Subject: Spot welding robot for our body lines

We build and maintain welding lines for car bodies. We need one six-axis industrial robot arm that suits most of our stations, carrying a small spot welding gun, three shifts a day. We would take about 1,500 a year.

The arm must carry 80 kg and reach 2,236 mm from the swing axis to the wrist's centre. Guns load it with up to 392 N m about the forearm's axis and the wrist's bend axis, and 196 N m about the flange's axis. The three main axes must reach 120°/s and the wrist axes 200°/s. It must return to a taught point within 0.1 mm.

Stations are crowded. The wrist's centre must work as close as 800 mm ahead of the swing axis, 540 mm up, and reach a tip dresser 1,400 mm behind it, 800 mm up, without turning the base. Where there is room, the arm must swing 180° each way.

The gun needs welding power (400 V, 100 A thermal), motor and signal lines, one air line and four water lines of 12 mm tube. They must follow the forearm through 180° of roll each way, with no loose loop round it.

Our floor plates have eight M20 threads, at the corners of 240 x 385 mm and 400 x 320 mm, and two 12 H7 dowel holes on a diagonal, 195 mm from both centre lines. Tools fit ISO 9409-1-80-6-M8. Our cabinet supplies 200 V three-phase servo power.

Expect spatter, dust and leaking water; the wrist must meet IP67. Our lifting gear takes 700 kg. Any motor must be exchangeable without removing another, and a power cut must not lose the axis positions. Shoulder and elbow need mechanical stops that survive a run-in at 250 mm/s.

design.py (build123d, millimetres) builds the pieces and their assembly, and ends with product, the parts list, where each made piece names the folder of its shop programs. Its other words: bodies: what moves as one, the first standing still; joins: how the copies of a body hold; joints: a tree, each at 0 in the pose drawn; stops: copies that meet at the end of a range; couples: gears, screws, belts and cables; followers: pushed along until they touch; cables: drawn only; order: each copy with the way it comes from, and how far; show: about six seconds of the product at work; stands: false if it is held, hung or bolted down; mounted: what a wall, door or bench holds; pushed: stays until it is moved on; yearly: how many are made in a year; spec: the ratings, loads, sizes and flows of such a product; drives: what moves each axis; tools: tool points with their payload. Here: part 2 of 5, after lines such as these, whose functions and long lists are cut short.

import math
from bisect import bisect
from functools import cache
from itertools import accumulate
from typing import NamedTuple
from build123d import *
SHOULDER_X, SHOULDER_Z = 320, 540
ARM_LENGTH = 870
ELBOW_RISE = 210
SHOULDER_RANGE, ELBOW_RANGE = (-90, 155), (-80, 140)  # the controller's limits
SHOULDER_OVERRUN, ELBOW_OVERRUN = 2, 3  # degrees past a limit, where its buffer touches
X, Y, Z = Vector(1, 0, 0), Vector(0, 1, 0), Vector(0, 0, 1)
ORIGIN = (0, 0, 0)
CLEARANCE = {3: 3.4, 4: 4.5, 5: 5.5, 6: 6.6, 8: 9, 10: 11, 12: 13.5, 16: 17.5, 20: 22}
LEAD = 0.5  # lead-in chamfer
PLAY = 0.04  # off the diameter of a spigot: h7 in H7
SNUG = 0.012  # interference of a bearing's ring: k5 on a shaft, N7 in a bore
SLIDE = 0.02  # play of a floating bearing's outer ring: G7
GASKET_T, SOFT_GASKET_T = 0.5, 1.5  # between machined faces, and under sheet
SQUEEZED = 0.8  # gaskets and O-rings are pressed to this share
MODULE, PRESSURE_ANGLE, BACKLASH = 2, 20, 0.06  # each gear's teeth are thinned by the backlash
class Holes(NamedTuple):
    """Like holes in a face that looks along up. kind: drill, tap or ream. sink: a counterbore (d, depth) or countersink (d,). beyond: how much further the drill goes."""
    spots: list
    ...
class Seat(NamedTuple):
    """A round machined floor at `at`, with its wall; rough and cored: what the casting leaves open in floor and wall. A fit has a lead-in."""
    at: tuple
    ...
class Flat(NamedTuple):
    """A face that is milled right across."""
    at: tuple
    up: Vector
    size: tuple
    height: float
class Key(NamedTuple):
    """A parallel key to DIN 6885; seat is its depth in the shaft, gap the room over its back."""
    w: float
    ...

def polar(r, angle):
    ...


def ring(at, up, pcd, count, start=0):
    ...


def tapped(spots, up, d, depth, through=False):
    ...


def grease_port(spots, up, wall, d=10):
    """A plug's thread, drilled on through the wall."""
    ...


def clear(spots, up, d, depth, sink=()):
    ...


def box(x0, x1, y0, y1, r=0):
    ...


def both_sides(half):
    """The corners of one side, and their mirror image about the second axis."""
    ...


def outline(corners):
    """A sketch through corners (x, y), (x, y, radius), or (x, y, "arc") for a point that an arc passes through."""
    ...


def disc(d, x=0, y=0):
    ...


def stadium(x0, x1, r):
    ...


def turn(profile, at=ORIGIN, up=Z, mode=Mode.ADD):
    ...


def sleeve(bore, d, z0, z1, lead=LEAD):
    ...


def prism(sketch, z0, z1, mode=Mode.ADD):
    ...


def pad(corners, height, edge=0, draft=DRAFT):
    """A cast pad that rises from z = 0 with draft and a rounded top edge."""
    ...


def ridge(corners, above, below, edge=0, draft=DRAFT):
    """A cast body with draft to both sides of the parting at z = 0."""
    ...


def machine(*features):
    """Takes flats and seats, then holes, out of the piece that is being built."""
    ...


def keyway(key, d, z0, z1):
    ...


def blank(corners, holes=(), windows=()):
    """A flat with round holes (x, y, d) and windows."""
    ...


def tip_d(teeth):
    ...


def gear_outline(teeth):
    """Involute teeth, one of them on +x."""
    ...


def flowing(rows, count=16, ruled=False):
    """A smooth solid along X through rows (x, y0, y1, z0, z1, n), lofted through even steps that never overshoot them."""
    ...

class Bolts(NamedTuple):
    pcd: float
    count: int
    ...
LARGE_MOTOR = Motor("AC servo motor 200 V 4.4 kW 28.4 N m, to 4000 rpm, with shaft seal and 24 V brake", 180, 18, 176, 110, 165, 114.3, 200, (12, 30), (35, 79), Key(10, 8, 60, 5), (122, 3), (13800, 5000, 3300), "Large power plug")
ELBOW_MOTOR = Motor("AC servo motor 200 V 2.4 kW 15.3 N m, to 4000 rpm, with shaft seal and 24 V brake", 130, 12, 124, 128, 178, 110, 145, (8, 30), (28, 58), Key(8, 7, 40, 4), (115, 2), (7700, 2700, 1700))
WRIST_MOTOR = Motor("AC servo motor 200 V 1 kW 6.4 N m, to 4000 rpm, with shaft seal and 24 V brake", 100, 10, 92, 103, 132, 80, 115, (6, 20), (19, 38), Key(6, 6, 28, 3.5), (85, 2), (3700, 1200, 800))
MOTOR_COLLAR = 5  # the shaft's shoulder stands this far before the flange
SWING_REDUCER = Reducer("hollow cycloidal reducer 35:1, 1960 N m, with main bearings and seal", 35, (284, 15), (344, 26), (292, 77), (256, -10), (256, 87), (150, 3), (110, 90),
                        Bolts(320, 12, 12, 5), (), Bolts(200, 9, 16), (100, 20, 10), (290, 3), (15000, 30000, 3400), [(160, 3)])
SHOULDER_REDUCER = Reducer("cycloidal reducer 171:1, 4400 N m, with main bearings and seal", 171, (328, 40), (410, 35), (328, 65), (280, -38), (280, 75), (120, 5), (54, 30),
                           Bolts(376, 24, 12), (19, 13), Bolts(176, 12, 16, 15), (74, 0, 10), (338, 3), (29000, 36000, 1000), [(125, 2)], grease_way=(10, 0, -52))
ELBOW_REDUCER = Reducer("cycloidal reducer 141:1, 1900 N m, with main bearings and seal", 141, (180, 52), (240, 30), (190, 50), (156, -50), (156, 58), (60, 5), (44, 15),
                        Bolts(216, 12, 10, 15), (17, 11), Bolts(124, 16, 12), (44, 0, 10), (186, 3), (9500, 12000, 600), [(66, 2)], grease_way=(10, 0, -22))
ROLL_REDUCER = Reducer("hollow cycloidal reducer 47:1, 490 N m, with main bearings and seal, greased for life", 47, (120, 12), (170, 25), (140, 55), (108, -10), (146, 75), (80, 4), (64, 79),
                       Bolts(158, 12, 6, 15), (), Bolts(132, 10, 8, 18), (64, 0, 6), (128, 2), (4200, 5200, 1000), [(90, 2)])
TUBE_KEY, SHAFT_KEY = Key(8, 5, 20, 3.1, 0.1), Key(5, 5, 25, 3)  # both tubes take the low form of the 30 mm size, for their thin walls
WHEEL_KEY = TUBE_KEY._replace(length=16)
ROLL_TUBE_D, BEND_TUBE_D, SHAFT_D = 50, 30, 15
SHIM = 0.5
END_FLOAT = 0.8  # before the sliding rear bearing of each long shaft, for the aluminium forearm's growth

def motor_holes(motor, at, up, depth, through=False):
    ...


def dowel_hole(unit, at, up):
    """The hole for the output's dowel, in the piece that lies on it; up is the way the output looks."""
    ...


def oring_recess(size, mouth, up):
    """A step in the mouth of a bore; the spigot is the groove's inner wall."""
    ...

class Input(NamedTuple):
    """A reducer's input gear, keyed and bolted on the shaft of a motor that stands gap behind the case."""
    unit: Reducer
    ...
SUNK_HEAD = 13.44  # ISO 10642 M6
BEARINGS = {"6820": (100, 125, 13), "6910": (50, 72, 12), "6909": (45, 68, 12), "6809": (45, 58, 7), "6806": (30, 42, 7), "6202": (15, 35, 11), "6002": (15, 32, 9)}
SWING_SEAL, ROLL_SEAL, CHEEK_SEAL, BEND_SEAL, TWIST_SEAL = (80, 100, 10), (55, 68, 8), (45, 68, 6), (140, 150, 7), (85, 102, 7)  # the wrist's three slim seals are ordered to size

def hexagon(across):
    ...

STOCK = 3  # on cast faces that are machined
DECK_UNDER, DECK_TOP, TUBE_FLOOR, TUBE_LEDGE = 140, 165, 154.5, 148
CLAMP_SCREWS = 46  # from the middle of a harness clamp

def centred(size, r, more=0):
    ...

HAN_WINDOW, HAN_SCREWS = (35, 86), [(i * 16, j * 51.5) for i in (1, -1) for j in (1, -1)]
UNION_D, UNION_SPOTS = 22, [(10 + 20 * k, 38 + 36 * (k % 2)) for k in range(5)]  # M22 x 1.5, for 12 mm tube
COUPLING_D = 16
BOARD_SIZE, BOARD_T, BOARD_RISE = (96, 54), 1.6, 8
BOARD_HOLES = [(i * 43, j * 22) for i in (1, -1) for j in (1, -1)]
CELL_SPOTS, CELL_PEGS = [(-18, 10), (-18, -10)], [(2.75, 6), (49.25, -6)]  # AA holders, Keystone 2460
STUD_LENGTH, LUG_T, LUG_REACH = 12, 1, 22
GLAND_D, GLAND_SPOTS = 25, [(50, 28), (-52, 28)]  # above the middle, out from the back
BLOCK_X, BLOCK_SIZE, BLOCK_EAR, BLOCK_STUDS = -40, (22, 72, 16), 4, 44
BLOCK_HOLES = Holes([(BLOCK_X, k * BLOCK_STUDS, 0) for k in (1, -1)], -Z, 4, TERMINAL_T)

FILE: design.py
def make_terminal_block():
    w, length, h = BLOCK_SIZE
    with BuildPart() as piece:
        extrude(blank(box(-w / 2, w / 2, -BLOCK_STUDS - 6, BLOCK_STUDS + 6, 2), [(0, y, CLEARANCE[4]) for _, y, _ in BLOCK_HOLES.spots]), BLOCK_EAR)
        prism(outline(box(-w / 2, w / 2, -length / 2, length / 2)), 0, h)
        with Locations((0, 0, h)), GridLocations(0, length / 6, 1, 6):
            Box(w, length / 6 - 2, 12, mode=Mode.SUBTRACT)
    return piece.part


def lug_barrel(wire):
    """Where a wire of that diameter leaves its lug, and which way."""
    return LUG_REACH, 0, wire / 2 + LUG_T + 0.1, 1, 0, 0


def make_earth_lug(wire):
    with BuildPart() as piece:
        extrude(blank([(0, -5.5), (12, -2.5), (12, 2.5), (0, 5.5), (-5.5, 0, "arc")], [(0, 0, 6.4)]), LUG_T)
        turn(sleeve(wire, wire + 2 * LUG_T, -12, 0, 0), lug_barrel(wire)[:3], X)
    return piece.part


def make_socket(d):
    with BuildPart() as piece:
        turn([(0, -18), (d / 2, -18, 1), (d / 2, 0), (d / 2 + 4, 0), (d / 2 + 4, 3), (d / 2, 3), (d / 2, 10), (d / 2 + 3, 10, 1), (d / 2 + 3, 22, 1), (d / 2 - 1, 22), (d / 2 - 1, 28, 1), (0, 28)])
    return piece.part


def make_union():
    """A push-in bulkhead union for 12 mm tube."""
    with BuildPart() as piece:
        extrude(hexagon(27), 6)
        turn(sleeve(0, UNION_D, -20, 6, 1))
        turn(sleeve(0, 19, -24, 16, 1))
        turn([(0, -24), (6, -24), (6, -5), (4.5, -5), (4.5, -3), (6, -3), (6, 16), (0, 16)], mode=Mode.SUBTRACT)
    return piece.part


def make_coupling():
    """A bulkhead quick coupling, with a barb for 12 x 8 tube."""
    with BuildPart() as piece:
        extrude(hexagon(22), 10)
        turn([(0, -24), (4, -24), (4.6, -19), (4, -19), (4, -12), (COUPLING_D / 2, -12, 1), (COUPLING_D / 2, 10), (10, 10), (10, 20), (12.5, 20, 1), (12.5, 40, 1), (9, 40), (9, 48, 1), (0, 48)])
        prism(disc(6.5), -24, 48, Mode.SUBTRACT)
    return piece.part


def make_welding_socket():
    """An insulated single-pole bulkhead socket; the core is crimped into its back."""
    with BuildPart() as piece:
        turn([(0, -24), (8, -24, 1), (8, -20), (UNION_D / 2, -20, 1), (UNION_D / 2, 0), (15, 0), (15, 4, 1), (12, 4), (12, 16, 1), (5, 16), (5, -10), (0, -10)])
    return piece.part


def make_earth_post():
    with BuildPart() as piece:
        turn([(0, -24), (8, -24, 1), (8, -12), (UNION_D / 2, -12, 1), (UNION_D / 2, 0), (4, 0), (4, 22, 1), (0, 22)])
        extrude(hexagon(27), 6)
        prism(hexagon(13), 9, 16)
    return piece.part


def make_gland():
    with BuildPart() as piece:
        extrude(hexagon(32), 6)
        turn([(0, -10), (GLAND_D / 2, -10, 1), (GLAND_D / 2, 6), (14, 6), (14, 34, -3), (0, 34)])
        prism(hexagon(32), 12, 28)
        prism(disc(19), -10, 34, Mode.SUBTRACT)
    return piece.part


def make_blind_cap():
    with BuildPart() as piece:
        turn([(0, -10), (GLAND_D / 2, -10, 1), (GLAND_D / 2, 0), (20, 0), (20, 6), (26, 6, 1), (26, 34, -9), (0, 34)])
    return piece.part


def make_han_housing():
    w, h = HAN_WINDOW
    with BuildPart() as piece:
        extrude(blank(box(-21.5, 21.5, -57, 57, 4), [(u, v, CLEARANCE[4]) for u, v in HAN_SCREWS]), 4)
        prism(outline(box(-21, 21, -46.5, 46.5, 6)), 4, 28)
        prism(outline(box(0.5 - w / 2, w / 2 - 0.5, 0.5 - h / 2, h / 2 - 0.5, 2)), -14, 0)
    return piece.part


HOOD_OUTLET = (0, -26, 150)


def make_han_hood():
    with BuildPart() as piece:
        extrude(Plane.YZ * outline([(-46.5, 28), (46.5, 28), (46.5, 104, 48), (-46.5, 104, 6)]), 21.5, both=True)
        fillet([e for e in piece.edges() if abs(e.center().X) > 21 and e.center().Z > 29], 4)
        turn([(0, -50), (15, -50), (15, -40), (19, -40, 1), (19, -20, 1), (16, -20), (14, 0, 1), (0, 0)], HOOD_OUTLET)
        for y in (-28, 28):
            turn(sleeve(0, 8, -25, 25), (0, y, 38), X)
    return piece.part


def make_battery_board():
    w, h = BOARD_SIZE
    pegs = [(x + u, y + v, 2.6) for x, y in CELL_SPOTS for u, v in CELL_PEGS]
    with BuildPart() as piece:
        extrude(blank(box(-w / 2, w / 2, -h / 2, h / 2), [(x, y, 3.2) for x, y in BOARD_HOLES] + pegs), BOARD_T)
    return piece.part


# ---------------------------------------------------------------- end stops of shoulder and elbow
class Stop(NamedTuple):
    """A buffer on a dog of the lower arm, r from the joint at y. Its face lies on the radius at that angle, and looks anticlockwise (way 1) or clockwise (-1)."""
    y: float
    r: float
    angle: float
    way: int

    def spot(self, out, ahead, turned=0):
        """A point beside the middle of the face, from the joint's axis."""
        return tuple(Vector(self.r + out, self.way * ahead).rotate(Axis.Z, self.angle + turned))[:2]

    def seat(self):
        return Flat(Vector(self.spot(0, -BUFFER_T)) + (0, self.y, STOP_PLANE), Vector(polar(self.way, self.angle + 90)), (2 * BUFFER_W, BUFFER_LENGTH + 4), 2 * STOCK)


BUFFER_W, BUFFER_LENGTH, BUFFER_T, BUFFER_PLATE_T, BUFFER_SCREWS, BUFFER_WELL = 35, 70, 25, 6, 40, 11
STOP_PLANE, STOP_DRAFT = 80, 1.1  # the buffers' middle, from the robot's middle plane
DOG_END, LUG_END = STOP_PLANE - BUFFER_LENGTH / 2 - 2, STOP_PLANE + BUFFER_LENGTH / 2 + 2
SHOULDER_STOPS_AT, ELBOW_STOPS_AT = ((low - over, high + over) for (low, high), over in ((SHOULDER_RANGE, SHOULDER_OVERRUN), (ELBOW_RANGE, ELBOW_OVERRUN)))
BACK_STOP, FORWARD_STOP = (Stop(0, 234, 90 + 27 * k, k) for k in (1, -1))
FOLD_STOP = Stop(ARM_LENGTH, 142, 253, 1)


def buffer_holes(at, up, turned=0):
    return tapped(ring(at, up, BUFFER_SCREWS, 2, 90 + turned), up, 6, 12)


def stop_lug(stop, turned, plan, below):
    """The cast lug that a buffer meets once the arm has turned so far; its plan is (outward, behind the face, radius)."""
    lean = (STOP_PLANE - BUFFER_LENGTH / 2) * math.tan(math.radians(STOP_DRAFT))
    return Plane.XZ * ridge([(*stop.spot(out, behind - lean, turned), r) for out, behind, r in plan], LUG_END, below, 2, STOP_DRAFT)


def buffer_layer(z0, z1, hole):
    with BuildPart() as piece:
        prism(blank(centred((BUFFER_W, BUFFER_LENGTH), 2), [(x, y, hole) for x, y, _ in buffer_holes(ORIGIN, Z).spots]), z0, z1)
    return piece.part


def make_buffer_plate():
    return buffer_layer(0, BUFFER_PLATE_T, CLEARANCE[6])


def make_buffer_pad():
    return buffer_layer(BUFFER_PLATE_T, BUFFER_T, BUFFER_WELL)


# ---------------------------------------------------------------- turning head
HEAD_SEAT = DECK_TOP + SWING_REDUCER.output[1]
SKIRT_R, SKIRT_LOW = 200, 222
CENTRE_TEETH, SWING_TEETH, SWING_MOTOR_ANGLE = 105, 30, 160
CENTRE_GEAR_Z, CENTRE_GEAR_T, CENTRE_BEARING_Z, SWING_SEAL_Z = 285, 20, 317, 334
CENTRE_BOLTS = Bolts(118, 6, 6)
SWING_MOTOR_AT = (*polar(MODULE * (CENTRE_TEETH + SWING_TEETH) / 2, SWING_MOTOR_ANGLE), 450)
SHOULDER_R, SHOULDER_CASE_Y, SHOULDER_MOTOR_Y = 212, -35, 36
SHOULDER_CASE_AT, SHOULDER_MOTOR_AT = (SHOULDER_X, SHOULDER_CASE_Y, SHOULDER_Z), (SHOULDER_X, SHOULDER_MOTOR_Y, SHOULDER_Z)
SHOULDER_INPUT = Input(SHOULDER_REDUCER, LARGE_MOTOR, SHOULDER_MOTOR_Y - SHOULDER_CASE_Y, 30)
PINION_BEARING_Z = 330
HARNESS_Y, SADDLE_RISE = -247, 45
HEAD_CLAMP = (-12, HARNESS_Y + SADDLE_RISE, 344)  # the lower arm clears it with the back stop's buffer pressed in
FAR_CLAMP = (HEAD_CLAMP[0], 158, 366)
BRACKET_T = 6
CLAMP_PAD = (HEAD_CLAMP[0], HEAD_CLAMP[1] + BRACKET_T, HEAD_CLAMP[2] - CLAMP_SCREWS)
FAR_PAD = (FAR_CLAMP[0], FAR_CLAMP[1] - BRACKET_T, FAR_CLAMP[2] - CLAMP_SCREWS)
SHIPPING_PAD_X, SHIPPING_PAD_Y, SHIPPING_PAD_Z = 110, -185, 250
STOP_LUG = [((170, 256, 226, 254), 12), ((168, 226, 225, 255), 21)]  # nose and root of the lug that meets the stop lever
RING_LUGS = [(330, 392, 724, 754), (80, 130, 566, 598)]  # on the shoulder's ring: x from, to, z from, to
HEAD_STOP_LUG = [(-36, 0, 5), (20, 0, 5), (20, 24, 20), (4, 62, 8), (-44, 62, 5)]  # on the root, for each of the shoulder's buffers
# Rows of the shoulder's root: height, x from, to, y from, to, fullness.
SHOULDER_ROOT = [(252, 92, 192, -66, 66, 2.5), (275, 75, 228, -92, 92, 2.6), (330, 62, 312, -88, 92, 2.8), (385, 72, 372, -52, 64, 3), (450, 88, 350, -32, 46, 3.5), (545, 100, 200, -26, 24, 3.5), (600, 128, 170, -12, 10, 3)]
ROOT_HOLLOW = [(290, 140, 218, -62, 62, 2.6), (325, 128, 250, -54, 74, 2.6), (385, 90, 165, -16, 44, 2.6), (450, 104, 138, -12, 24, 3), (500, 112, 130, -6, 12, 3)]
ROOT_WINDOW = (190, 340)
SCOOP_AT, SCOOP_TILT, SCOOP_PLAN, SCOOP_DEPTH = (196, -100, 372), 25, stadium(0, 60, 32), 10  # on the near side, under the lower arm's hub
HEAD_UNDERSIDE = [Seat((0, 0, HEAD_SEAT), -Z, 350, 36, 274, cored=346), Seat((0, 0, HEAD_SEAT + 16), -Z, SWING_REDUCER.spigot[0], 16, 222, True, 278), Seat((0, 0, CENTRE_BEARING_Z), -Z, 150, 6, 84),
                  Seat((0, 0, CENTRE_BEARING_Z + 13), -Z, BEARINGS["6820"][1] - SNUG, 13, 84, True), Seat((0, 0, SWING_SEAL_Z), -Z, 119, 4, 84), Seat((0, 0, SWING_SEAL_Z + SWING_SEAL[2]), -Z, SWING_SEAL[1], SWING_SEAL[2], 84, True),
                  tapped(SWING_REDUCER.case_bolts.spots((0, 0, HEAD_SEAT), -Z), -Z, 12, 22)]
HEAD_TOP = [Flat(SWING_MOTOR_AT, Z, (190, 190), 7), Seat((*SWING_MOTOR_AT[:2], SWING_MOTOR_AT[2] - 5), Z, LARGE_MOTOR.spigot, 5, 70, True), motor_holes(LARGE_MOTOR, SWING_MOTOR_AT, Z, 23, True)]
PINION_SEATS = [Seat((*SWING_MOTOR_AT[:2], PINION_BEARING_Z + 13), Z, BEARINGS["6910"][1] + 2 * LEAD, 9, 66),
                Seat((*SWING_MOTOR_AT[:2], PINION_BEARING_Z - END_FLOAT), Z, BEARINGS["6910"][1] + SLIDE, 15, 66, True)]
HEAD_NEAR = [Seat(SHOULDER_CASE_AT, -Y, 2 * SHOULDER_R + 2, LUG_END + SHOULDER_CASE_Y + 1, 316),
             Seat((SHOULDER_X, SHOULDER_CASE_Y + 41, SHOULDER_Z), -Y, SHOULDER_REDUCER.spigot[0], 41, 290, True, 318),
             Flat(CLAMP_PAD, -Y, (100, 46), 4), *(Flat((k * SHIPPING_PAD_X, SHIPPING_PAD_Y, SHIPPING_PAD_Z), -Y, (46, 54), 4) for k in (1, -1))]
HEAD_FAR = [Seat(SHOULDER_MOTOR_AT, Y, 256, 24, 100, cored=150), Flat(FAR_PAD, Y, (100, 46), 4)]
SHOULDER_PILOT = Seat((SHOULDER_X, 10, SHOULDER_Z), Y, LARGE_MOTOR.spigot, SHOULDER_MOTOR_Y - 10, 100, True)
SHOULDER_CASE_HOLES = tapped(SHOULDER_REDUCER.case_bolts.spots(SHOULDER_CASE_AT, -Y), -Y, 12, 27)
SHOULDER_MOTOR_HOLES = motor_holes(LARGE_MOTOR, SHOULDER_MOTOR_AT, Y, 15)  # blind, for the grease behind them
CLAMP_PAD_HOLES, FAR_PAD_HOLES = (tapped([Vector(at) + X * 30 * k for k in (1, -1)], up, 8, 17) for at, up in ((CLAMP_PAD, -Y), (FAR_PAD, Y)))
CLAMP_PAD_RELIEF, FAR_PAD_RELIEF = (Holes([at], up, 9, 10, through=False) for at, up in ((CLAMP_PAD, -Y), (FAR_PAD, Y)))
SHIPPING_HOLES = tapped([(k * SHIPPING_PAD_X, SHIPPING_PAD_Y, SHIPPING_PAD_Z + z) for k in (1, -1) for z in (-11, 11)], -Y, 10, 14)
HEAD_GREASE = [grease_port([(SWING_MOTOR_AT[0], SWING_MOTOR_AT[1] - 92, 437)], -Y, 54), grease_port([(SWING_MOTOR_AT[0], 104, 300)], Y, 24), grease_port(ring(SHOULDER_MOTOR_AT, Y, 220, 2, 90), Y, 25)]

@cache
def head_body():
    mx, my, mz = SWING_MOTOR_AT
    cx, cy, cz = CLAMP_PAD
    root = Plane.ZX * flowing(SHOULDER_ROOT)
    scoop = Plane(SCOOP_AT, x_dir=X, z_dir=Y) * Rot(0, 0, SCOOP_TILT) * pad(SCOOP_PLAN, 58, 6, 5)
    with BuildPart() as piece:
        turn([(0, 212), (168, 216), (SKIRT_R, SKIRT_LOW, -3), (SKIRT_R, 258, -5), (182, 263, -4), (178, 284, -8), (150, 292, -10), (144, 338, -22), (108, 346, -8), (98, 361, -10), (0, 371)])
        prism(outline([(mx - 65, 0), (mx - 63, -36, 14), (mx + 63, -36, 14), (mx + 65, 0), (mx + 62, 104, 52), (mx - 62, 104, 52)]), 255, mz - 12)
        fillet(piece.edges(Select.NEW), 3)
        add(Plane.XZ * ridge(box(mx - 93, mx + 93, mz - 22, mz + 6), 92 - my, 92 + my, draft=1.1))
        for x in (mx - 46, mx + 46):
            add(Plane.XZ.offset(20) * pad(box(x - 11, x + 11, 270, mz - 12), 24, 4))
        turn([(0, -SHOULDER_MOTOR_Y - STOCK), (132, -SHOULDER_MOTOR_Y - STOCK, -4), (176, -22, -20), (SHOULDER_R - 1, -16, -8), (SHOULDER_R, 0), (SHOULDER_R - 1, STOCK - SHOULDER_CASE_Y), (0, STOCK - SHOULDER_CASE_Y)], (SHOULDER_X, 0, SHOULDER_Z), -Y)
        add(root)
        fillet(piece.edges(Select.NEW), 3)
        add(scoop - Pos(0, SCOOP_DEPTH) * root, mode=Mode.SUBTRACT)
        for stop, at in zip((BACK_STOP, FORWARD_STOP), SHOULDER_STOPS_AT):
            add(Pos(SHOULDER_X, 0, SHOULDER_Z) * stop_lug(stop, -at, HEAD_STOP_LUG, 12))
        for plan in RING_LUGS:
            add(Plane.XZ * ridge(box(*plan, 5), 32, 12, 3))
        for plan, half in STOP_LUG:
            add(Plane.XZ * ridge(box(*plan, 5), half, half, 3))
        add((Plane.XZ.offset(100) * pad(box(cx - 46, cx + 46, FAR_PAD[2] - 18, FAR_PAD[2] + 18, 8), FAR_PAD[1] - 100 + STOCK)).mirror(Plane.XZ))
        add(Plane.XZ.offset(116) * pad(box(cx - 46, cx + 46, cz - 18, cz + 18, 8), -cy - 116 + STOCK))
        fillet(piece.edges(Select.NEW), 4)
        for k in (1, -1):
            add(Plane.XZ.offset(120) * pad(box(k * SHIPPING_PAD_X - 21, k * SHIPPING_PAD_X + 21, SHIPPING_PAD_Z - 24, SHIPPING_PAD_Z + 24, 5), -SHIPPING_PAD_Y - 120 + STOCK))
    return piece.part


@cache
def swing_core():
    top = SWING_MOTOR_AT[2]
    with BuildPart() as piece:
        turn([(0, 170), (173.5, 182), (173.5, HEAD_SEAT - STOCK), (139, HEAD_SEAT - STOCK), (139, HEAD_SEAT + 13), (113, HEAD_SEAT + 13), (112, CENTRE_BEARING_Z - STOCK, -5), (44, CENTRE_BEARING_Z - STOCK), (44, 405), (0, 410)])
        turn([(0, 263), (35, 264, -5), (35, PINION_BEARING_Z - 20), (33.5, PINION_BEARING_Z - 14), (33.5, PINION_BEARING_Z + 16), (40, PINION_BEARING_Z + 22), (41, top + 35), (0, top + 40)], (*SWING_MOTOR_AT[:2], 0))
    return piece.part


@cache
def shoulder_core():
    with BuildPart() as piece:
        turn([(0, -70), (51, -70), (53, -13), (120, -12), (126, -16), (140, -16, -6), (146, -3), (160, -3), (161, 0), (160, 38), (203, 38), (201, 130), (0, 130)], (SHOULDER_X, 0, SHOULDER_Z), -Y)
    return piece.part


@cache
def root_core():
    """Hollows the shoulder's root, through a window on the far side."""
    with BuildPart() as piece:
        add(Plane.ZX * flowing(ROOT_HOLLOW, 7, ruled=True))
        extrude(Plane.XZ.offset(-12) * Pos(*ROOT_WINDOW) * Rot(0, 0, 11) * outline(stadium(0, 98, 20)), 125, dir=Y)
    return piece.part


def head_cores():
    return [swing_core(), shoulder_core(), root_core()]


def make_turning_head():
    with BuildPart() as piece:
        add(head_body())
        add(head_cores(), mode=Mode.SUBTRACT)
        machine(*HEAD_UNDERSIDE, *HEAD_TOP, *PINION_SEATS, *HEAD_NEAR, *HEAD_FAR, SHOULDER_PILOT, SHOULDER_CASE_HOLES, SHOULDER_MOTOR_HOLES,
                CLAMP_PAD_HOLES, CLAMP_PAD_RELIEF, FAR_PAD_HOLES, FAR_PAD_RELIEF, SHIPPING_HOLES, *HEAD_GREASE)
    return piece.part


class Gear(NamedTuple):
    """A spur gear along z: teeth over face, a hub (d, length from z = 0), a keyed bore, a recess (d, depth) for a bearing, and steps (d, z) up from the hub before the teeth."""
    teeth: int
    face: tuple
    hub: tuple
    bore: float
    key: Key = None
    recess: tuple = (0, 0)
    steps: tuple = ()

    def profile(self):
        (z0, z1), (hub, length), (recess, sunk), tip = self.face, self.hub, self.recess, tip_d(self.teeth) / 2
        sizes = [hub, *(d for d, _ in self.steps)]
        stairs = [corner for before, (d, z) in zip(sizes, self.steps) for corner in ((before / 2, z), (d / 2, z, 0.3))]
        rear = [(hub / 2, 0, LEAD), *stairs, (sizes[-1] / 2, z0)] if z0 else [(recess / 2, sunk), (recess / 2, 0, LEAD)] if sunk else []
        front = [(hub / 2, z1), (hub / 2, length, LEAD)] if length > z1 else []
        return [(self.bore / 2, sunk, LEAD), *rear, (tip, z0, LEAD), (tip, z1, LEAD), *front, (self.bore / 2, length, LEAD)]


def spur_gear(gear, *holes):
    with BuildPart() as piece:
        turn(gear.profile())
        prism(gear_outline(gear.teeth), -1, gear.hub[1] + 1, Mode.INTERSECT)
        if gear.key:
            keyway(gear.key, round(gear.bore), 0, gear.hub[1])
        machine(*holes)
    return piece.part


CENTRE_GEAR = Gear(CENTRE_TEETH, (0, CENTRE_GEAR_T), (0, CENTRE_GEAR_T), 106)
CENTRE_GEAR_HOLES = clear(CENTRE_BOLTS.spots((0, 0, CENTRE_GEAR_T)), Z, 6, CENTRE_GEAR_T)
PINION_SHOULDER = SWING_MOTOR_AT[2] - MOTOR_COLLAR - PINION_BEARING_Z  # a 6910 beside the teeth takes their force off the motor's shaft
SWING_PINION = Gear(SWING_TEETH, (138, 162), (48, 162), LARGE_MOTOR.shaft[0], LARGE_MOTOR.key, steps=((BEARINGS["6910"][0] + SNUG, PINION_SHOULDER - 13), (55, PINION_SHOULDER)))
SLEEVE_HOLES = tapped(CENTRE_BOLTS.spots((0, 0, CENTRE_GEAR_Z)), Z, 6, 15, True)


def make_centre_gear():
    return spur_gear(CENTRE_GEAR, CENTRE_GEAR_HOLES)


def make_swing_pinion():
    return spur_gear(SWING_PINION)


def make_swing_input():
    seat, pilot, r = BEARINGS["6820"][0] / 2, (CENTRE_GEAR.bore - PLAY) / 2, SWING_REDUCER.bore[0] / 2 - 0.1
    with BuildPart() as piece:
        turn([(42, 225), (r, 225), (r, 270), (66, 270), (66, CENTRE_GEAR_Z), (pilot, CENTRE_GEAR_Z), (pilot, CENTRE_BEARING_Z, LEAD), (seat, CENTRE_BEARING_Z), (seat, CENTRE_BEARING_Z + 13, 1), (42, CENTRE_BEARING_Z + 13)])
        machine(SLEEVE_HOLES)
    return piece.part


# ---------------------------------------------------------------- harness clamps: the harness runs along y, z points away from the link
SLEEVE_D, CUFF_D, CUFF_LENGTH, CUFF_SLIT = 72, 64, 84, 4
CUFFS = {"Harness cuff": (54, 6), "Base cuff": (59, 3)}  # bore, wall; strap and saddle squeeze the wall by a sixth, onto the lines
CLAMP_HALF, CLAMP_W, SADDLE_H, STRAP_T = 55, 30, 36, 2.5
SADDLE_HOLES = clear([(k * CLAMP_SCREWS, 0, SADDLE_H) for k in (1, -1)], Z, 6, SADDLE_H)
SADDLE_MOUTH = math.sqrt((CUFF_D / 2) ** 2 - (SADDLE_RISE - SADDLE_H) ** 2)
SADDLE_OUTLINE = both_sides([(CLAMP_HALF, 0), (CLAMP_HALF, SADDLE_H), (SADDLE_MOUTH, SADDLE_H), (0, SADDLE_RISE - CUFF_D / 2, "arc")])
CLAMP_THREADS = tapped([(k * CLAMP_SCREWS, 0, BRACKET_T) for k in (1, -1)], Z, 6, BRACKET_T, True)


def make_clamp_saddle():
    with BuildPart() as piece:
        extrude(Plane.XZ * outline(SADDLE_OUTLINE), CLAMP_W / 2, both=True)
        machine(SADDLE_HOLES)
    return piece.part


def make_clamp_strap():
    r, t, rise = CUFF_D / 2, STRAP_T, SADDLE_RISE - SADDLE_H
    outer = [(CLAMP_HALF, t), (r + t, t, t), (r + t, rise), (0, rise + r + t, "arc")]
    inner = [(CLAMP_HALF, 0), (r, 0, 2 * t), (r, rise), (0, rise + r, "arc")]
    with BuildPart() as piece:
        extrude(Plane.XZ * outline([*both_sides(outer), *reversed(both_sides(inner))]), CLAMP_W / 2, both=True)
        machine(clear([(k * CLAMP_SCREWS, 0, t) for k in (1, -1)], Z, 6, t))
    return piece.part


def cuff(name):
    """Rubber sheet wrapped round the finished harness; the slit stays open by a few degrees."""
    bore, wall = CUFFS[name]
    with BuildPart() as piece:
        revolve(Plane.XZ * outline(box(bore / 2, bore / 2 + wall, 0, CUFF_LENGTH)), -Axis.Z, 360 - CUFF_SLIT)
    return piece.part


def make_harness_cuff():
    return cuff("Harness cuff")


def make_base_cuff():
    return cuff("Base cuff")


def head_bracket_blank():
    drop = CLAMP_PAD[2] - HEAD_CLAMP[2]
    return blank(box(drop - 14, CLAMP_HALF + 1, -44, 44, 8), [(drop, s.X - CLAMP_PAD[0], CLEARANCE[8]) for s in CLAMP_PAD_HOLES.spots])


def make_head_bracket():
    with BuildPart() as piece:
        extrude(head_bracket_blank(), BRACKET_T)
        machine(CLAMP_THREADS)
    return piece.part


# ---------------------------------------------------------------- lower arm: x across, y from shoulder to elbow, z outward from the robot's middle plane
ARM_HUB_R, ARM_HALF, ARM_FLARE = 158, 119, 345
ARM_INNER, ARM_PARTING, ARM_CHEEK, ARM_FACE = 138, 146, 190, 198
ARM_SHOULDER_Z = SHOULDER_REDUCER.output[1] - SHOULDER_CASE_Y
ELBOW_CASE_Y, ELBOW_MOTOR_Y = -70, 20
ARM_ELBOW_Z = ELBOW_REDUCER.output[1] - ELBOW_CASE_Y
HUB_FLOOR = 150
ARM_WINDOWS, CORE_CAP = (360, 640), (100, 10)  # where the core is held, closed by caps
RUB_T, RUB_SHOULDER_R, RUB_ELBOW_R, HUB_COVER_T, RAIL_T, GUIDE_T = 8, 118, 92, 6, 4, 3
RAIL_HALF, RAIL_ENDS, ARM_CLAMPS = 56, (200, 690), (220, 670)
ARM_POSTS, COVER_POSTS = [(42, 107), (-86, 84)], [(62, 38)]  # the guide's posts, by what they are screwed to
GUIDE_POSTS = ARM_POSTS + COVER_POSTS
SPACER_D, SPACER_FOOT, SPACER_H = 25, 16, 80  # the foot stands on steel, through the rub plate
RUB_SLEEVE = (SPACER_D - 0.1, 40, 0, SPACER_H - RUB_T - 1)  # bore, diameter, from, to: pressed on the post that the harness leans against
SHOULDER_RUB_SCREWS = [(k * 42, 140) for k in (1, -1)] + [(0, 165)]
COVER_RUB_SCREWS = [(0, -70)]
ELBOW_RUB_SCREWS = [(k * 76, ARM_LENGTH - y) for k in (1, -1) for y in (34, 60)]
RIB_PADS, RIB_PAD_TOP = [(102, 216, 250), (100, 650, 700), (-100, 650, 700)], 212  # for the user's equipment: x, and y of each hole
RIB_PAD_HOLES = tapped([(x, y, RIB_PAD_TOP) for x, *ys in RIB_PADS for y in ys], Z, 6, 12)
RAIL_SCREWS = [(k * CLAMP_SCREWS, y) for k in (1, -1) for y in (290, 578)]
RAIL_CLAMP_SCREWS = [(k * CLAMP_SCREWS, y) for k in (1, -1) for y in ARM_CLAMPS]
ARM_FACE_HOLES = [tapped([(x, y, ARM_FACE) for x, y in ELBOW_RUB_SCREWS + ARM_POSTS], Z, 6, 15), tapped([(x, y, ARM_FACE) for x, y in SHOULDER_RUB_SCREWS + RAIL_SCREWS + RAIL_CLAMP_SCREWS], Z, 6, 24, True)]
ARM_OUTSIDE = [Seat((0, 0, ARM_FACE), Z, 262, STOCK, 200), Flat((0, 80, ARM_FACE), Z, (206, 220), STOCK), Flat((0, 480, ARM_FACE), Z, (136, 600), STOCK), Flat((0, ARM_LENGTH + 3, ARM_FACE), Z, (204, 200), STOCK),
               Seat((0, 0, HUB_FLOOR), Z, 210, ARM_FACE - HUB_FLOOR, cored=198), Seat((0, ARM_LENGTH, HUB_FLOOR), Z, 146, ARM_FACE - HUB_FLOOR, cored=134)]
ARM_INSIDE = [Seat((0, 0, ARM_SHOULDER_Z), -Z, 300, STOCK), Seat((0, 0, ARM_SHOULDER_Z + 6), -Z, SHOULDER_REDUCER.pilot[0], 6, 0, True), dowel_hole(SHOULDER_REDUCER, (0, 0, ARM_SHOULDER_Z), Z),
              Seat((0, ARM_LENGTH, ARM_ELBOW_Z), -Z, 190, STOCK), Seat((0, ARM_LENGTH, ARM_ELBOW_Z + 6), -Z, ELBOW_REDUCER.pilot[0], 6, 0, True), dowel_hole(ELBOW_REDUCER, (0, ARM_LENGTH, ARM_ELBOW_Z), Z),
              *(Seat((0, y, ARM_INNER + CORE_CAP[1]), -Z, *CORE_CAP, 90, True) for y in ARM_WINDOWS)]
SHOULDER_HUB_HOLES = clear(SHOULDER_REDUCER.output_bolts.spots((0, 0, HUB_FLOOR)), Z, 16, HUB_FLOOR - ARM_SHOULDER_Z)
ELBOW_HUB_HOLES = clear(ELBOW_REDUCER.output_bolts.spots((0, ARM_LENGTH, HUB_FLOOR)), Z, 12, HUB_FLOOR - ARM_ELBOW_Z)
# Shoulder and elbow are greased from the motor's side, and the spent grease leaves beyond the reducer, through the hub's floor
ARM_GREASE = [grease_port([Vector(unit.grease_way[1:]) + (0, y, HUB_FLOOR)], Z, HUB_FLOOR - z - 3)
              for unit, y, z in ((SHOULDER_REDUCER, 0, ARM_SHOULDER_Z), (ELBOW_REDUCER, ARM_LENGTH, ARM_ELBOW_Z))]
DRAIN_PIPE_D = 13  # the hole over each outlet, for the key and a drain pipe
SHOULDER_ACCESS, ELBOW_ACCESS = (Holes([(spot.X, spot.Y, RUB_T) for spot in port.spots], Z, DRAIN_PIPE_D, RUB_T, sink=(DRAIN_PIPE_D + 2,)) for port in ARM_GREASE)
# Rows of an edge rib and of the valley beside it: along the arm, across from, to, below, above, fullness.
ARM_RIB = [(95, 126, 132, -3, 3, 2), (160, 107, 126, -10, 17, 2), (250, 92, 117, -12, 29, 2.4), (345, 86, 114, -12, 33, 2.6), (620, 86, 114, -12, 32, 2.6), (730, 88, 112, -11, 23, 2.3), (830, 98, 104, -3, 3, 2)]
ARM_VALLEY = [(170, 88, 94, -3, 3, 2), (250, 66, 104, -15, 15, 2), (345, 60, 98, -18, 18, 2), (620, 60, 98, -18, 18, 2), (710, 64, 96, -14, 14, 2), (770, 78, 84, -3, 3, 2)]
ARM_BELLY = [(40, -128, 128, -33, 6, 3), (130, -120, 120, -32, 6, 3), (200, -100, 100, -23, 6, 2.6), (262, -70, 70, -11, 5, 2.2), (300, -40, 40, -4, 4, 2)]
# Two dogs stand on the inner face. The shoulder's lies across the arm, with a buffer at each end. The elbow's runs on through the hollow,
# has the fold stop's buffer on one end, and meets the buffer on the motor plate with the other
DOG_SEATS = [stop.seat() for stop in (BACK_STOP, FORWARD_STOP, FOLD_STOP)]
DOG_HOLES = [buffer_holes(seat.at, seat.up) for seat in DOG_SEATS]
DOG_HALF, DOG_CORNER, DOG_COVE = BUFFER_W / 2 + 1, 5, 8
DOG_ROOT = box(-ARM_HALF, -52, ARM_LENGTH - 145, ARM_LENGTH, 12)


def arm_outline():
    """Two round hubs; the flanks leave the large one in hollow arcs."""
    hollow = (ARM_FLARE ** 2 + ARM_HALF ** 2 - ARM_HUB_R ** 2) / (2 * (ARM_HUB_R - ARM_HALF))
    angle = math.degrees(math.atan2(ARM_FLARE, ARM_HALF + hollow))
    bow = Vector(ARM_HALF + hollow, ARM_FLARE) - Vector(polar(hollow, angle / 2))
    return both_sides([(0, -ARM_HUB_R, "arc"), polar(ARM_HUB_R, angle), (bow.X, bow.Y, "arc"), (ARM_HALF, ARM_FLARE), (ARM_HALF, ARM_LENGTH), (0, ARM_LENGTH + ARM_HALF, "arc")])


def shoulder_rub_side(grow=0):
    return [(0, -RUB_SHOULDER_R - grow, "arc"), polar(RUB_SHOULDER_R + grow, 16), ((RUB_SHOULDER_R + grow - (180 + grow) * math.sin(math.radians(16))) / math.cos(math.radians(16)), 180 + grow, 5 + max(grow, 0))]


def elbow_rub_side(grow=0):
    return [(RUB_ELBOW_R + grow, ARM_LENGTH - 84 - grow, 5 + grow), (RUB_ELBOW_R + grow, ARM_LENGTH), (0, ARM_LENGTH + RUB_ELBOW_R + grow, "arc")]


def arm_spindles(rows, z):
    one = Plane((0, 0, z), x_dir=Y, z_dir=Z) * flowing(rows)
    return [one, one.mirror(Plane.YZ)]


def dog_end(stop):
    return [(*stop.spot(k * DOG_HALF, STOCK + 1 - BUFFER_T), DOG_CORNER) for k in (-1, 1)]


def bowed(a, b, r):
    """The corner between two others, which takes the flank between them round the joint's axis at that radius."""
    a, b = Vector(a[:2]), Vector(b[:2])
    return (*tuple((a + b).normalized() * r / math.cos(math.radians(a.get_angle(b)) / 2))[:2], 0.9 * r)


def shoulder_dog():
    back, forward = dog_end(BACK_STOP), dog_end(FORWARD_STOP)
    return [*back, (0, BACK_STOP.r + 8, 200), *reversed(forward), bowed(back[0], forward[0], BACK_STOP.r - DOG_HALF)]


def elbow_dog():
    x = PLATE_X - BUFFER_T + (ARM_PARTING - STOP_PLANE - BUFFER_LENGTH / 2) * math.tan(math.radians(STOP_DRAFT))
    inner, outer = (FOLD_STOP.r + k * DOG_HALF for k in (-1, 1))
    fold, bare = dog_end(FOLD_STOP), [(*polar(r, ELBOW_STOPS_AT[1] + math.degrees(math.acos(x / r))), DOG_CORNER) for r in (outer, inner)]
    return [*fold, *bare, bowed(fold[0], bare[1], inner)]


@cache
def arm_body():
    with BuildPart() as piece:
        with Locations((0, 0, ARM_PARTING)):
            add(pad(arm_outline(), ARM_PARTING - ARM_INNER, 6, 6).mirror(Plane.XY))
            add(pad(arm_outline(), ARM_CHEEK - ARM_PARTING, 16, 3))
            add(Plane(ORIGIN, x_dir=Y, z_dir=Z) * flowing(ARM_BELLY, 8))
            for x0, x1, y0, y1 in ((105, 138, 730, 768), (-131, -105, 672, 710), (-124, -105, 622, 676), (105, 124, 622, 700)):
                add(ridge(box(x0, x1, y0, y1, 5), 26 if y1 > 700 else 22, 6 if y1 > 700 else 5, 2, 3))
        turn([(0, ARM_SHOULDER_Z - STOCK), (143, ARM_SHOULDER_Z - STOCK), (150, ARM_INNER + 2), (0, ARM_INNER + 2)])
        turn([(0, ARM_ELBOW_Z - STOCK), (82, ARM_ELBOW_Z - STOCK), (104, ARM_INNER + 2), (0, ARM_INNER + 2)], (0, ARM_LENGTH, 0))
        for y, plan in ((0, shoulder_dog()), (ARM_LENGTH, elbow_dog())):
            add(Pos(0, y, ARM_PARTING) * pad(plan, ARM_PARTING - DOG_END, 2, STOP_DRAFT).mirror(Plane.XY))
            fillet(piece.edges(Select.NEW), DOG_COVE)
        add(arm_spindles(ARM_VALLEY, ARM_CHEEK + 7), mode=Mode.SUBTRACT)
        add(arm_spindles(ARM_RIB, ARM_CHEEK - 12))
        waist = RAIL_HALF + 12
        with Locations((0, 0, ARM_CHEEK - 14)):
            for x, y0, y1 in RIB_PADS:
                add(pad(box(x - 11, x + 11, y0 - 12, y1 + 12, 8), RIB_PAD_TOP - ARM_CHEEK + 14, 2, 3))
            add(pad(both_sides([*shoulder_rub_side(10), (waist, 190), (waist, ARM_LENGTH - 94), *elbow_rub_side(10)]), ARM_FACE + STOCK - ARM_CHEEK + 14, draft=20))
        for y, r in ((0, 102), (ARM_LENGTH, 70)):
            turn([(0, HUB_FLOOR + STOCK), (r, HUB_FLOOR + STOCK, -3), (r + 2, ARM_FACE + STOCK), (0, ARM_FACE + STOCK)], (0, y, 0), mode=Mode.SUBTRACT)
    return piece.part


@cache
def arm_core():
    hat = both_sides([(104, ARM_PARTING + 0.5, 5), (102, 170, 8), (60, 171, 6), (50, 189, 8)])
    with BuildPart() as piece:
        extrude(Plane.XZ.offset(-90) * outline(hat), 715, dir=Y)
        for y, d in ((0, 244), (ARM_LENGTH, 176)):
            prism(disc(d, 0, y), ARM_INNER, ARM_FACE, Mode.SUBTRACT)
        prism(outline(DOG_ROOT), ARM_INNER, ARM_FACE, Mode.SUBTRACT)
        for y in ARM_WINDOWS:
            turn([(0, ARM_PARTING - 44), (45, ARM_PARTING - 44), (47.5, ARM_PARTING + 6), (0, ARM_PARTING + 6)], (0, y, 0))
    return piece.part


def make_lower_arm():
    with BuildPart() as piece:
        add(arm_body())
        add(arm_core(), mode=Mode.SUBTRACT)
        machine(*ARM_OUTSIDE, *ARM_INSIDE, *ARM_FACE_HOLES, RIB_PAD_HOLES, SHOULDER_HUB_HOLES, ELBOW_HUB_HOLES, *ARM_GREASE, *DOG_SEATS, *DOG_HOLES)
    return piece.part


GUIDE_THREADS = tapped([(x, y, HUB_COVER_T) for x, y in COVER_POSTS + COVER_RUB_SCREWS], Z, 6, HUB_COVER_T, True)
SHOULDER_RUB_HOLES = [clear([(x, y, RUB_T) for x, y in SHOULDER_RUB_SCREWS + COVER_RUB_SCREWS], Z, 6, RUB_T, (SUNK_HEAD,)), Holes([(x, y, RUB_T) for x, y in GUIDE_POSTS], Z, SPACER_FOOT + 1, RUB_T), SHOULDER_ACCESS]
ELBOW_RUB_HOLES = [clear([(x, y, RUB_T) for x, y in ELBOW_RUB_SCREWS], Z, 6, RUB_T, (SUNK_HEAD,)), ELBOW_ACCESS]
GUIDE_SPACER = [(CLEARANCE[6] / 2, 0), (SPACER_FOOT / 2, 0, LEAD), (SPACER_FOOT / 2, RUB_T + 0.3), (SPACER_D / 2, RUB_T + 0.3, LEAD), (SPACER_D / 2, SPACER_H, 1), (CLEARANCE[6] / 2, SPACER_H)]


def hub_cover_blank():
    return blank(both_sides(shoulder_rub_side(-2)), [*((x, y, CLEARANCE[6]) for x, y in SHOULDER_RUB_SCREWS + ARM_POSTS), (*SHOULDER_REDUCER.grease_way[1:], DRAIN_PIPE_D)])


def make_hub_cover():
    with BuildPart() as piece:
        extrude(hub_cover_blank(), HUB_COVER_T)
        machine(GUIDE_THREADS)
    return piece.part


def make_shoulder_rub_plate():
    with BuildPart() as piece:
        extrude(outline(both_sides(shoulder_rub_side())), RUB_T)
        machine(*SHOULDER_RUB_HOLES)
    return piece.part


def make_guide_spacer():
    with BuildPart() as piece:
        turn(GUIDE_SPACER)
    return piece.part


def make_rub_sleeve():
    with BuildPart() as piece:
        turn(sleeve(*RUB_SLEEVE))
    return piece.part


def make_elbow_rub_plate():
    with BuildPart() as piece:
        extrude(outline(both_sides(elbow_rub_side())), RUB_T)
        machine(*ELBOW_RUB_HOLES)
    return piece.part


def rail_blank():
    return blank(box(-RAIL_HALF, RAIL_HALF, *RAIL_ENDS, 3), [(x, y, CLEARANCE[6]) for x, y in RAIL_SCREWS + RAIL_CLAMP_SCREWS])


def make_arm_rail():
    with BuildPart() as piece:
        extrude(rail_blank(), RAIL_T)
    return piece.part


def guide_blank():
    corners = [(-112, 88), (-66, 2, "arc"), (30, -26), (76, -6, 22), (76, 46, 60), (54, 124, 20), (12, 114, 14), (12, 66, 16), (-104, 106, 10)]
    return blank(corners, [(x, y, CLEARANCE[6]) for x, y in GUIDE_POSTS])


def make_shoulder_guide():
    with BuildPart() as piece:
        extrude(guide_blank(), GUIDE_T)
    return piece.part


# ---------------------------------------------------------------- elbow casing: x along the forearm, from above the elbow
PLATE_X, CASING_REAR, CASING_FRONT, NECK_FRONT = 55, 73, 200, 430
ELBOW_R, ELBOW_AT, ELBOW_SEAT = 122, (0, 0, -ELBOW_RISE), ELBOW_REDUCER.spigot[1] + 1
ELBOW_CASE_AT, ELBOW_MOTOR_AT = (0, ELBOW_CASE_Y, -ELBOW_RISE), (0, ELBOW_MOTOR_Y, -ELBOW_RISE)
ELBOW_INPUT, ELBOW_WALL = Input(ELBOW_REDUCER, ELBOW_MOTOR, ELBOW_MOTOR_Y - ELBOW_CASE_Y, 55), 30
# The wheels grow from the rear forward, so that each pinion passes the wheels behind its own by 1 mm, and any motor comes out alone
WHEEL_TEETH, PINION_TEETH = {"Twist": 41, "Bend": 46, "Roll": 51}, {"Twist": 26, "Bend": 24, "Roll": 24}
PINION_ROOM = {name: tip_d(teeth) / 2 + 3 for name, teeth in PINION_TEETH.items()}
MOTOR_ANGLES = {"Roll": 62, "Bend": 180, "Twist": -34}
MOTOR_SPOTS = {name: polar(MODULE * (WHEEL_TEETH[name] + PINION_TEETH[name]) / 2, angle) for name, angle in MOTOR_ANGLES.items()}
WHEEL_X = {"Twist": 81, "Bend": 97, "Roll": 115}
PLATE_SCREWS, PLATE_DOWELS = [(-80, 55), (-30, 88), (90, 68), (94, 26), (-4, -70), (-62, -54)], [(-54, 70), (-32, -64)]
NECK_BOLTS, NECK_PILOT, NECK_ORING = Bolts(190, 8, 10, 22.5), (120, 10), (120, 2)
STRAP_PADS, STRAP_PAD_Y, STRAP_SCREWS = (52, -38), -127, (112, 166)
ACCESSORY_Z = 122
# The web carries the whole forearm from the gear case to the hub, and has a wide cove at each end.
WEB_REAR, WEB_FRONT, WEB_TOP, WEB_DRAFT = CASING_REAR + 6, CASING_FRONT - 3, -40, 2
WEB_OUTLINE = [(20, -96, 30), (WEB_REAR, -104, 20), (WEB_REAR, WEB_TOP, 10), (WEB_FRONT, WEB_TOP, 10), (WEB_FRONT, -104, 10), (185, -118, 24),
               (184, -140, 60), (146, -246, 40), (60, -300, 10), (20, -300, 10)]
WEB_FAR, WEB_LEAN, WEB_TAPER = 108, 21, 17  # the far face's rear top corner, and how it falls away downward and forward
WEB_SLOPE = Plane((WEB_REAR, WEB_FAR, WEB_TOP), z_dir=(-Y).rotate(Axis.X, -WEB_LEAN).rotate(Axis.Z, -WEB_TAPER))
CASING_ROWS = [(CASING_REAR - 6, -85, 120, -112, 121, 3.4), (110, -92, 118, -112, 120, 3.2), (160, -102, 108, -106, 109, 2.3), (CASING_FRONT + 6, -105, 105, -105, 105, 2.05)]
CASING_HOLLOW = [(99, -76, 98, -96, 102, 3.2), (135, -83, 96, -95, 100, 2.7), (169, -88, 93, -91, 94, 2.2)]
CASING_STOP_LUG = [(-26, 0, 5), (18, 0, 5), (16, 30, 60), (-4, 72, 8), (-42, 55, 5)]  # at the web's foot, for the fold stop's buffer
CASING_NEAR = [Seat(ELBOW_CASE_AT, -Y, 2 * ELBOW_R + 2, LUG_END + ELBOW_CASE_Y + 1, 166), Seat((0, ELBOW_CASE_Y + ELBOW_SEAT, -ELBOW_RISE), -Y, ELBOW_REDUCER.spigot[0], ELBOW_SEAT, 168, True), tapped(ELBOW_REDUCER.case_bolts.spots(ELBOW_CASE_AT, -Y), -Y, 10, 34),
               *(Flat((139, STRAP_PAD_Y, z), -Y, (90, 36), 4) for z in STRAP_PADS), tapped([(x, STRAP_PAD_Y, z) for x in STRAP_SCREWS for z in STRAP_PADS], -Y, 8, 16)]
CASING_BOSS_HOLES = tapped([(132, -98, -79), (146, -98, -69)], -Y, 6, 10)
CASING_FAR = [Seat(ELBOW_MOTOR_AT, Y, 186, 12, 98), motor_holes(ELBOW_MOTOR, ELBOW_MOTOR_AT, Y, 20)]

ELBOW_PILOT = Seat((0, ELBOW_MOTOR_Y - ELBOW_WALL - 2, -ELBOW_RISE), Y, ELBOW_MOTOR.spigot, ELBOW_WALL + 2, 98, True)
CASING_BACK = [Flat((CASING_REAR, -4, 18), -X, (240, 210), 8), tapped([(CASING_REAR, y, z) for y, z in PLATE_SCREWS], -X, 8, 19), Holes([(CASING_REAR, y, z) for y, z in PLATE_DOWELS], -X, 6, 8, "ream", False)]
CASING_NOSE = [Seat((CASING_FRONT, 0, 0), X, 220, 8, 108), Seat((CASING_FRONT - NECK_PILOT[1] - 1, 0, 0), X, NECK_PILOT[0], NECK_PILOT[1] + 1, 108, True), oring_recess(NECK_ORING, (CASING_FRONT, 0, 0), X),
               tapped(NECK_BOLTS.spots((CASING_FRONT, 0, 0), X), X, 10, 24)]
CASING_ROOF = [Flat((135, 30, ACCESSORY_Z), Z, (70, 110), 5), tapped([(x, y, ACCESSORY_Z) for x in (120, 150) for y in (-8, 62)], Z, 8, 16)]
CASING_GREASE = [grease_port([(115, 109, 18)], Y, 16), grease_port([(86, -6, 118)], Z, 66), grease_port([(0, ELBOW_MOTOR_Y, -ELBOW_RISE - 76), (-76, ELBOW_MOTOR_Y, -ELBOW_RISE)], Y, ELBOW_WALL + 1)]
CASING_SPOTFACES = [Seat(hole.spots[0], hole.up, 18, 4) for hole in CASING_GREASE[:2]]


def peaked(x0, x1, reach):
    """Keeps what lies between two ends that fall away from the parting at z = 0, for draft."""
    fall = reach * math.tan(math.radians(1.1))
    return Solid.extrude(Plane.XZ.offset(reach) * outline([(x0, 0), (x0 + fall, -reach), (x1 - fall, -reach), (x1, 0), (x1 - fall, reach), (x0 + fall, reach)]), Y * 2 * reach)


def casing_web(hollow):
    """Thickens on the far side from the hub up to the gear case, to stand under both its end walls; a funnel leaves the motor free"""
    with BuildPart() as piece:
        add(Plane.XZ * ridge(WEB_OUTLINE, 36, 130, 5, WEB_DRAFT))
        split(bisect_by=WEB_SLOPE)
        fillet(piece.faces().filter_by(WEB_SLOPE).edges(), 4)
        turn([(0, 0), (106, 0, -20), (161, 110), (0, 110)], ELBOW_MOTOR_AT, Y, Mode.SUBTRACT)
        add(Plane.XZ.offset(-80) * pad(hollow, 73, 3, 3), mode=Mode.SUBTRACT)
    return piece.part


def casing_rib():
    """Ties the gear case's rear wall to the hub on the near side, clear of the reducer's flange"""
    with BuildPart() as piece:
        add(Plane.XZ * pad([*WEB_OUTLINE[:3], (110, WEB_TOP, 10), (110, -190), (20, -190)], 110, draft=WEB_DRAFT))
        turn([(0, -2), (130, -2, -30), (220, 50), (0, 50)], ELBOW_CASE_AT, -Y, Mode.SUBTRACT)
    return piece.part


@cache
def casing_body():
    rim, hollow = [(88, -70, 20), (184, -70, 14), (178, -142, 30), (134, -246, 12), (88, -200, 20)], [(108, -110, 9), (174, -110, 9), (136, -214, 7)]
    with BuildPart() as piece:
        add(Plane.XZ * (flowing(CASING_ROWS, 8) & peaked(CASING_REAR - 5.5, CASING_FRONT + 5.5, 130)))
        turn([(0, -ELBOW_MOTOR_Y - STOCK), (96, -ELBOW_MOTOR_Y - STOCK, -4), (ELBOW_R - 0.5, -10, -8), (ELBOW_R, 0), (ELBOW_R - 1.5, STOCK - ELBOW_CASE_Y), (0, STOCK - ELBOW_CASE_Y)], ELBOW_AT, -Y)
        add(casing_web(hollow))
        add(casing_rib())
        add(Plane.XZ.offset(28) * pad(rim, 36, 5, 3))
        add(Plane.XZ * ridge([(140, -205, 5), (176, -205, 5), (182, -166, 5), (150, -150, 5)], 58, 5, 3))
        add(Pos(ELBOW_AT) * stop_lug(FOLD_STOP, -ELBOW_STOPS_AT[0], CASING_STOP_LUG, 5))
        add(Plane.XZ.offset(65) * pad(hollow, 44, 3, 3).mirror(Plane.XY), mode=Mode.SUBTRACT)
        add(Plane.XZ * ridge([(-48, -122, 6), (-66, -89, 8), (-106, -89, 14), (-118, -116, 10), (-106, -175, 6)], 38, 4, 4))
        for z in STRAP_PADS:
            add(Plane.XZ.offset(70) * pad(box(98, 182, z - 15, z + 15, 8), STOCK - STRAP_PAD_Y - 70))
            fillet(piece.edges(Select.NEW), 4)
        add(Plane.XZ.offset(50) * pad(box(122, 156, -90, -58, 8), 48, 5, 4))
        turn([(0, 70), (13, 70), (11.5, 95, -3), (0, 95)], (92, 0, -70), -Y)
        add(Plane.XZ * ridge(box(106, 164, 70, ACCESSORY_Z + 4, 4), 20, 76))
        turn([(0, -30), (52, -30), (51, 0), (51.3, ELBOW_WALL - ELBOW_MOTOR_Y), (86, ELBOW_WALL - ELBOW_MOTOR_Y, -4), (87.5, 80), (0, 80)], ELBOW_AT, -Y, Mode.SUBTRACT)
    return piece.part


@cache
def casing_core():
    with BuildPart() as piece:
        turn([(0, 35), (55, 40), (56, 160), (56, 235), (0, 240)], ORIGIN, X)
        add(Plane.XZ * flowing(CASING_HOLLOW, 3, ruled=True))
        for name, (y, z) in MOTOR_SPOTS.items():
            turn([(0, CASING_REAR - 6), (PINION_ROOM[name] + 2, CASING_REAR - 6), (PINION_ROOM[name] + 1, WHEEL_X[name] + 26, -6), (0, WHEEL_X[name] + 26)], (0, y, z), X)
    return piece.part


def make_elbow_casing():
    with BuildPart() as piece:
        add(casing_body())
        add(casing_core(), mode=Mode.SUBTRACT)
        machine(*CASING_NEAR, CASING_BOSS_HOLES, *CASING_FAR, ELBOW_PILOT, *CASING_BACK, *CASING_NOSE, *CASING_ROOF, *CASING_SPOTFACES, *CASING_GREASE)
    return piece.part


# The pieces round the forearm's axis: x to the far side, y up, z forward.
PLATE_T = CASING_REAR - PLATE_X - SQUEEZED * GASKET_T
PLATE_BUFFER = ((-STOP_PLANE, -72, 0), -Z, 90)  # place, way and turn of the buffer that stops the forearm as it tips back
PLATE_OUTLINE = [(-122, -91, 8), (111, -91, 8), (111, 72, 30), (88, 119, 8), (-40, 118, 40), (-96, 96, 40), (-122, 52, 8)]
PLATE_OUTSIDE = [*(Seat((x, y, 4), -Z, WRIST_MOTOR.spigot, 4, 0, True) for x, y in MOTOR_SPOTS.values()), *(Seat((x, y, PLATE_T + 0.5), -Z, 2 * PINION_ROOM[name], PLATE_T - 3.5) for name, (x, y) in MOTOR_SPOTS.items()),
                 tapped([s for x, y in MOTOR_SPOTS.values() for s in ring((x, y, 0), Z, WRIST_MOTOR.pcd, 4, 45)], -Z, 6, 12), clear([(x, y, 0) for x, y in PLATE_SCREWS], -Z, 8, PLATE_T, (14, 9)),
                 Holes([(x, y, 0) for x, y in PLATE_DOWELS], -Z, 6, PLATE_T, "ream"), buffer_holes(*PLATE_BUFFER)]


def make_motor_plate():
    with BuildPart() as piece:
        extrude(outline(PLATE_OUTLINE), PLATE_T)
        machine(*PLATE_OUTSIDE)
    return piece.part


def plate_gasket_blank():
    edge = [(-119, -44, 30), (-66, -80, 60), (74, -82, 50), (110, -46, 50), (110, 68, 40), (80, 114, 40), (-40, 116, 40), (-94, 94, 40), (-119, 50, 30)]
    with BuildSketch() as sketch:
        add(blank(edge, [*((x, y, CLEARANCE[8]) for x, y in PLATE_SCREWS), *((x, y, 6.2) for x, y in PLATE_DOWELS)], [[(*polar(65, 60 * k), 40) for k in range(6)]]))
        for name, spot in MOTOR_SPOTS.items():
            with Locations(spot):
                Circle(PINION_ROOM[name] + 2, mode=Mode.SUBTRACT)
    return sketch.sketch.face()


def make_plate_gasket():
    with BuildPart() as piece:
        extrude(plate_gasket_blank(), GASKET_T)
    return piece.part


PINION_X = PLATE_X + MOTOR_COLLAR
PINIONS = {name: Gear(PINION_TEETH[name], (x - 1 - PINION_X, x + 13 - PINION_X), (34, x + 13 - PINION_X), WRIST_MOTOR.shaft[0], WRIST_MOTOR.key) for name, x in WHEEL_X.items()}
TWIST_TAIL_X, BEND_TAIL_X, ROLL_BEARING_X = 108, 143, 174  # the rear face of each shaft's rear bearing
TWIST_WHEEL = Gear(WHEEL_TEETH["Twist"], (0, 12), (26, TWIST_TAIL_X - WHEEL_X["Twist"]), SHAFT_D, SHAFT_KEY)
# The bend wheel slides on warm, a snap ring holds it, and two threads take a puller.
BEND_RING_X = WHEEL_X["Bend"] + 27.5
BEND_WHEEL = Gear(WHEEL_TEETH["Bend"], (0, 12), (46, BEND_TAIL_X - SHIM - WHEEL_X["Bend"]), BEND_TUBE_D, WHEEL_KEY, (BEARINGS["6202"][1] + SLIDE, BEND_RING_X - WHEEL_X["Bend"]))
PULLER_HOLES = tapped(ring(ORIGIN, Z, 64, 2, 90), -Z, 6, BEND_WHEEL.face[1], True)
ROLL_WHEEL = Gear(WHEEL_TEETH["Roll"], (0, 12), (62, ROLL_BEARING_X - WHEEL_X["Roll"]), ROLL_TUBE_D, TUBE_KEY)
ROLL_WHEEL_HOLE = tapped([(0, ROLL_WHEEL.hub[0] / 2, ROLL_WHEEL.hub[1] - 14)], Y, 5, 7, True)


def make_roll_pinion():
    return spur_gear(PINIONS["Roll"])


def make_bend_pinion():
    return spur_gear(PINIONS["Bend"])


def make_twist_pinion():
    return spur_gear(PINIONS["Twist"])


def make_roll_wheel():
    return spur_gear(ROLL_WHEEL, ROLL_WHEEL_HOLE)


def make_bend_wheel():
    return spur_gear(BEND_WHEEL, PULLER_HOLES)


def make_twist_wheel():
    return spur_gear(TWIST_WHEEL)


DRUM_R, DRUM_T, DRUM_FRONT, BAND_AT, BAND_W, BAND_T = 131, 2, 520, 420, 14, 1.5
NECK_FLANGE, NECK_R, NECK_NOSE, ROLL_SEAL_X = 20, 72, ROLL_BEARING_X - 5, ROLL_BEARING_X + 15
CABLE_NOTCH, GROMMET_T, GROMMET_LIP = (58, 103, 11), 3, 2.5  # half width, floor, corner
DRUM_SCREWS, ROLLED_PLAY = (30, 150, 270), 0.3  # play on the radius of a rolled and welded shell
ENTRY_T, ENTRY_SCREWS = 10, [polar(119, a) for a in (8, 52, 128, 172)]
ENTRY_HOLES = clear([(x, y, ENTRY_T) for x, y in ENTRY_SCREWS], Z, 6, ENTRY_T)
NECK_REAR_SIDE = [(42, NECK_NOSE, 1), (42, CASING_FRONT - NECK_PILOT[1]), ((NECK_PILOT[0] - PLAY) / 2, CASING_FRONT - NECK_PILOT[1], 1), ((NECK_PILOT[0] - PLAY) / 2, CASING_FRONT), (DRUM_R - ROLLED_PLAY, CASING_FRONT, 1)]
# The root is thick and ends in a turned cove; the collar before it carries the rear loop guide.
GUIDE_SEAT_R, NECK_ROOT, NECK_RIM, NECK_RIM_R = 86.5, CASING_FRONT + NECK_FLANGE, NECK_FRONT - 26, ROLL_REDUCER.flange[0] / 2
NECK_COVE, NECK_COLLAR = (76, 6), (NECK_ROOT + 12, NECK_ROOT + 30)  # floor and radius; from and to
NECK_AS_CAST = [(NECK_R, NECK_COLLAR[1] + GUIDE_SEAT_R - NECK_R, -30), (NECK_R, NECK_RIM - NECK_RIM_R + NECK_R, -30)]
NECK_WAIST = [(DRUM_R - ROLLED_PLAY, NECK_ROOT, 1), (NECK_COVE[0], NECK_ROOT, -NECK_COVE[1]), (NECK_COVE[0], NECK_COLLAR[0], -NECK_COVE[1]), *((GUIDE_SEAT_R, z) for z in NECK_COLLAR),
              *NECK_AS_CAST, (NECK_RIM_R, NECK_RIM), (NECK_RIM_R, NECK_FRONT, 1)]
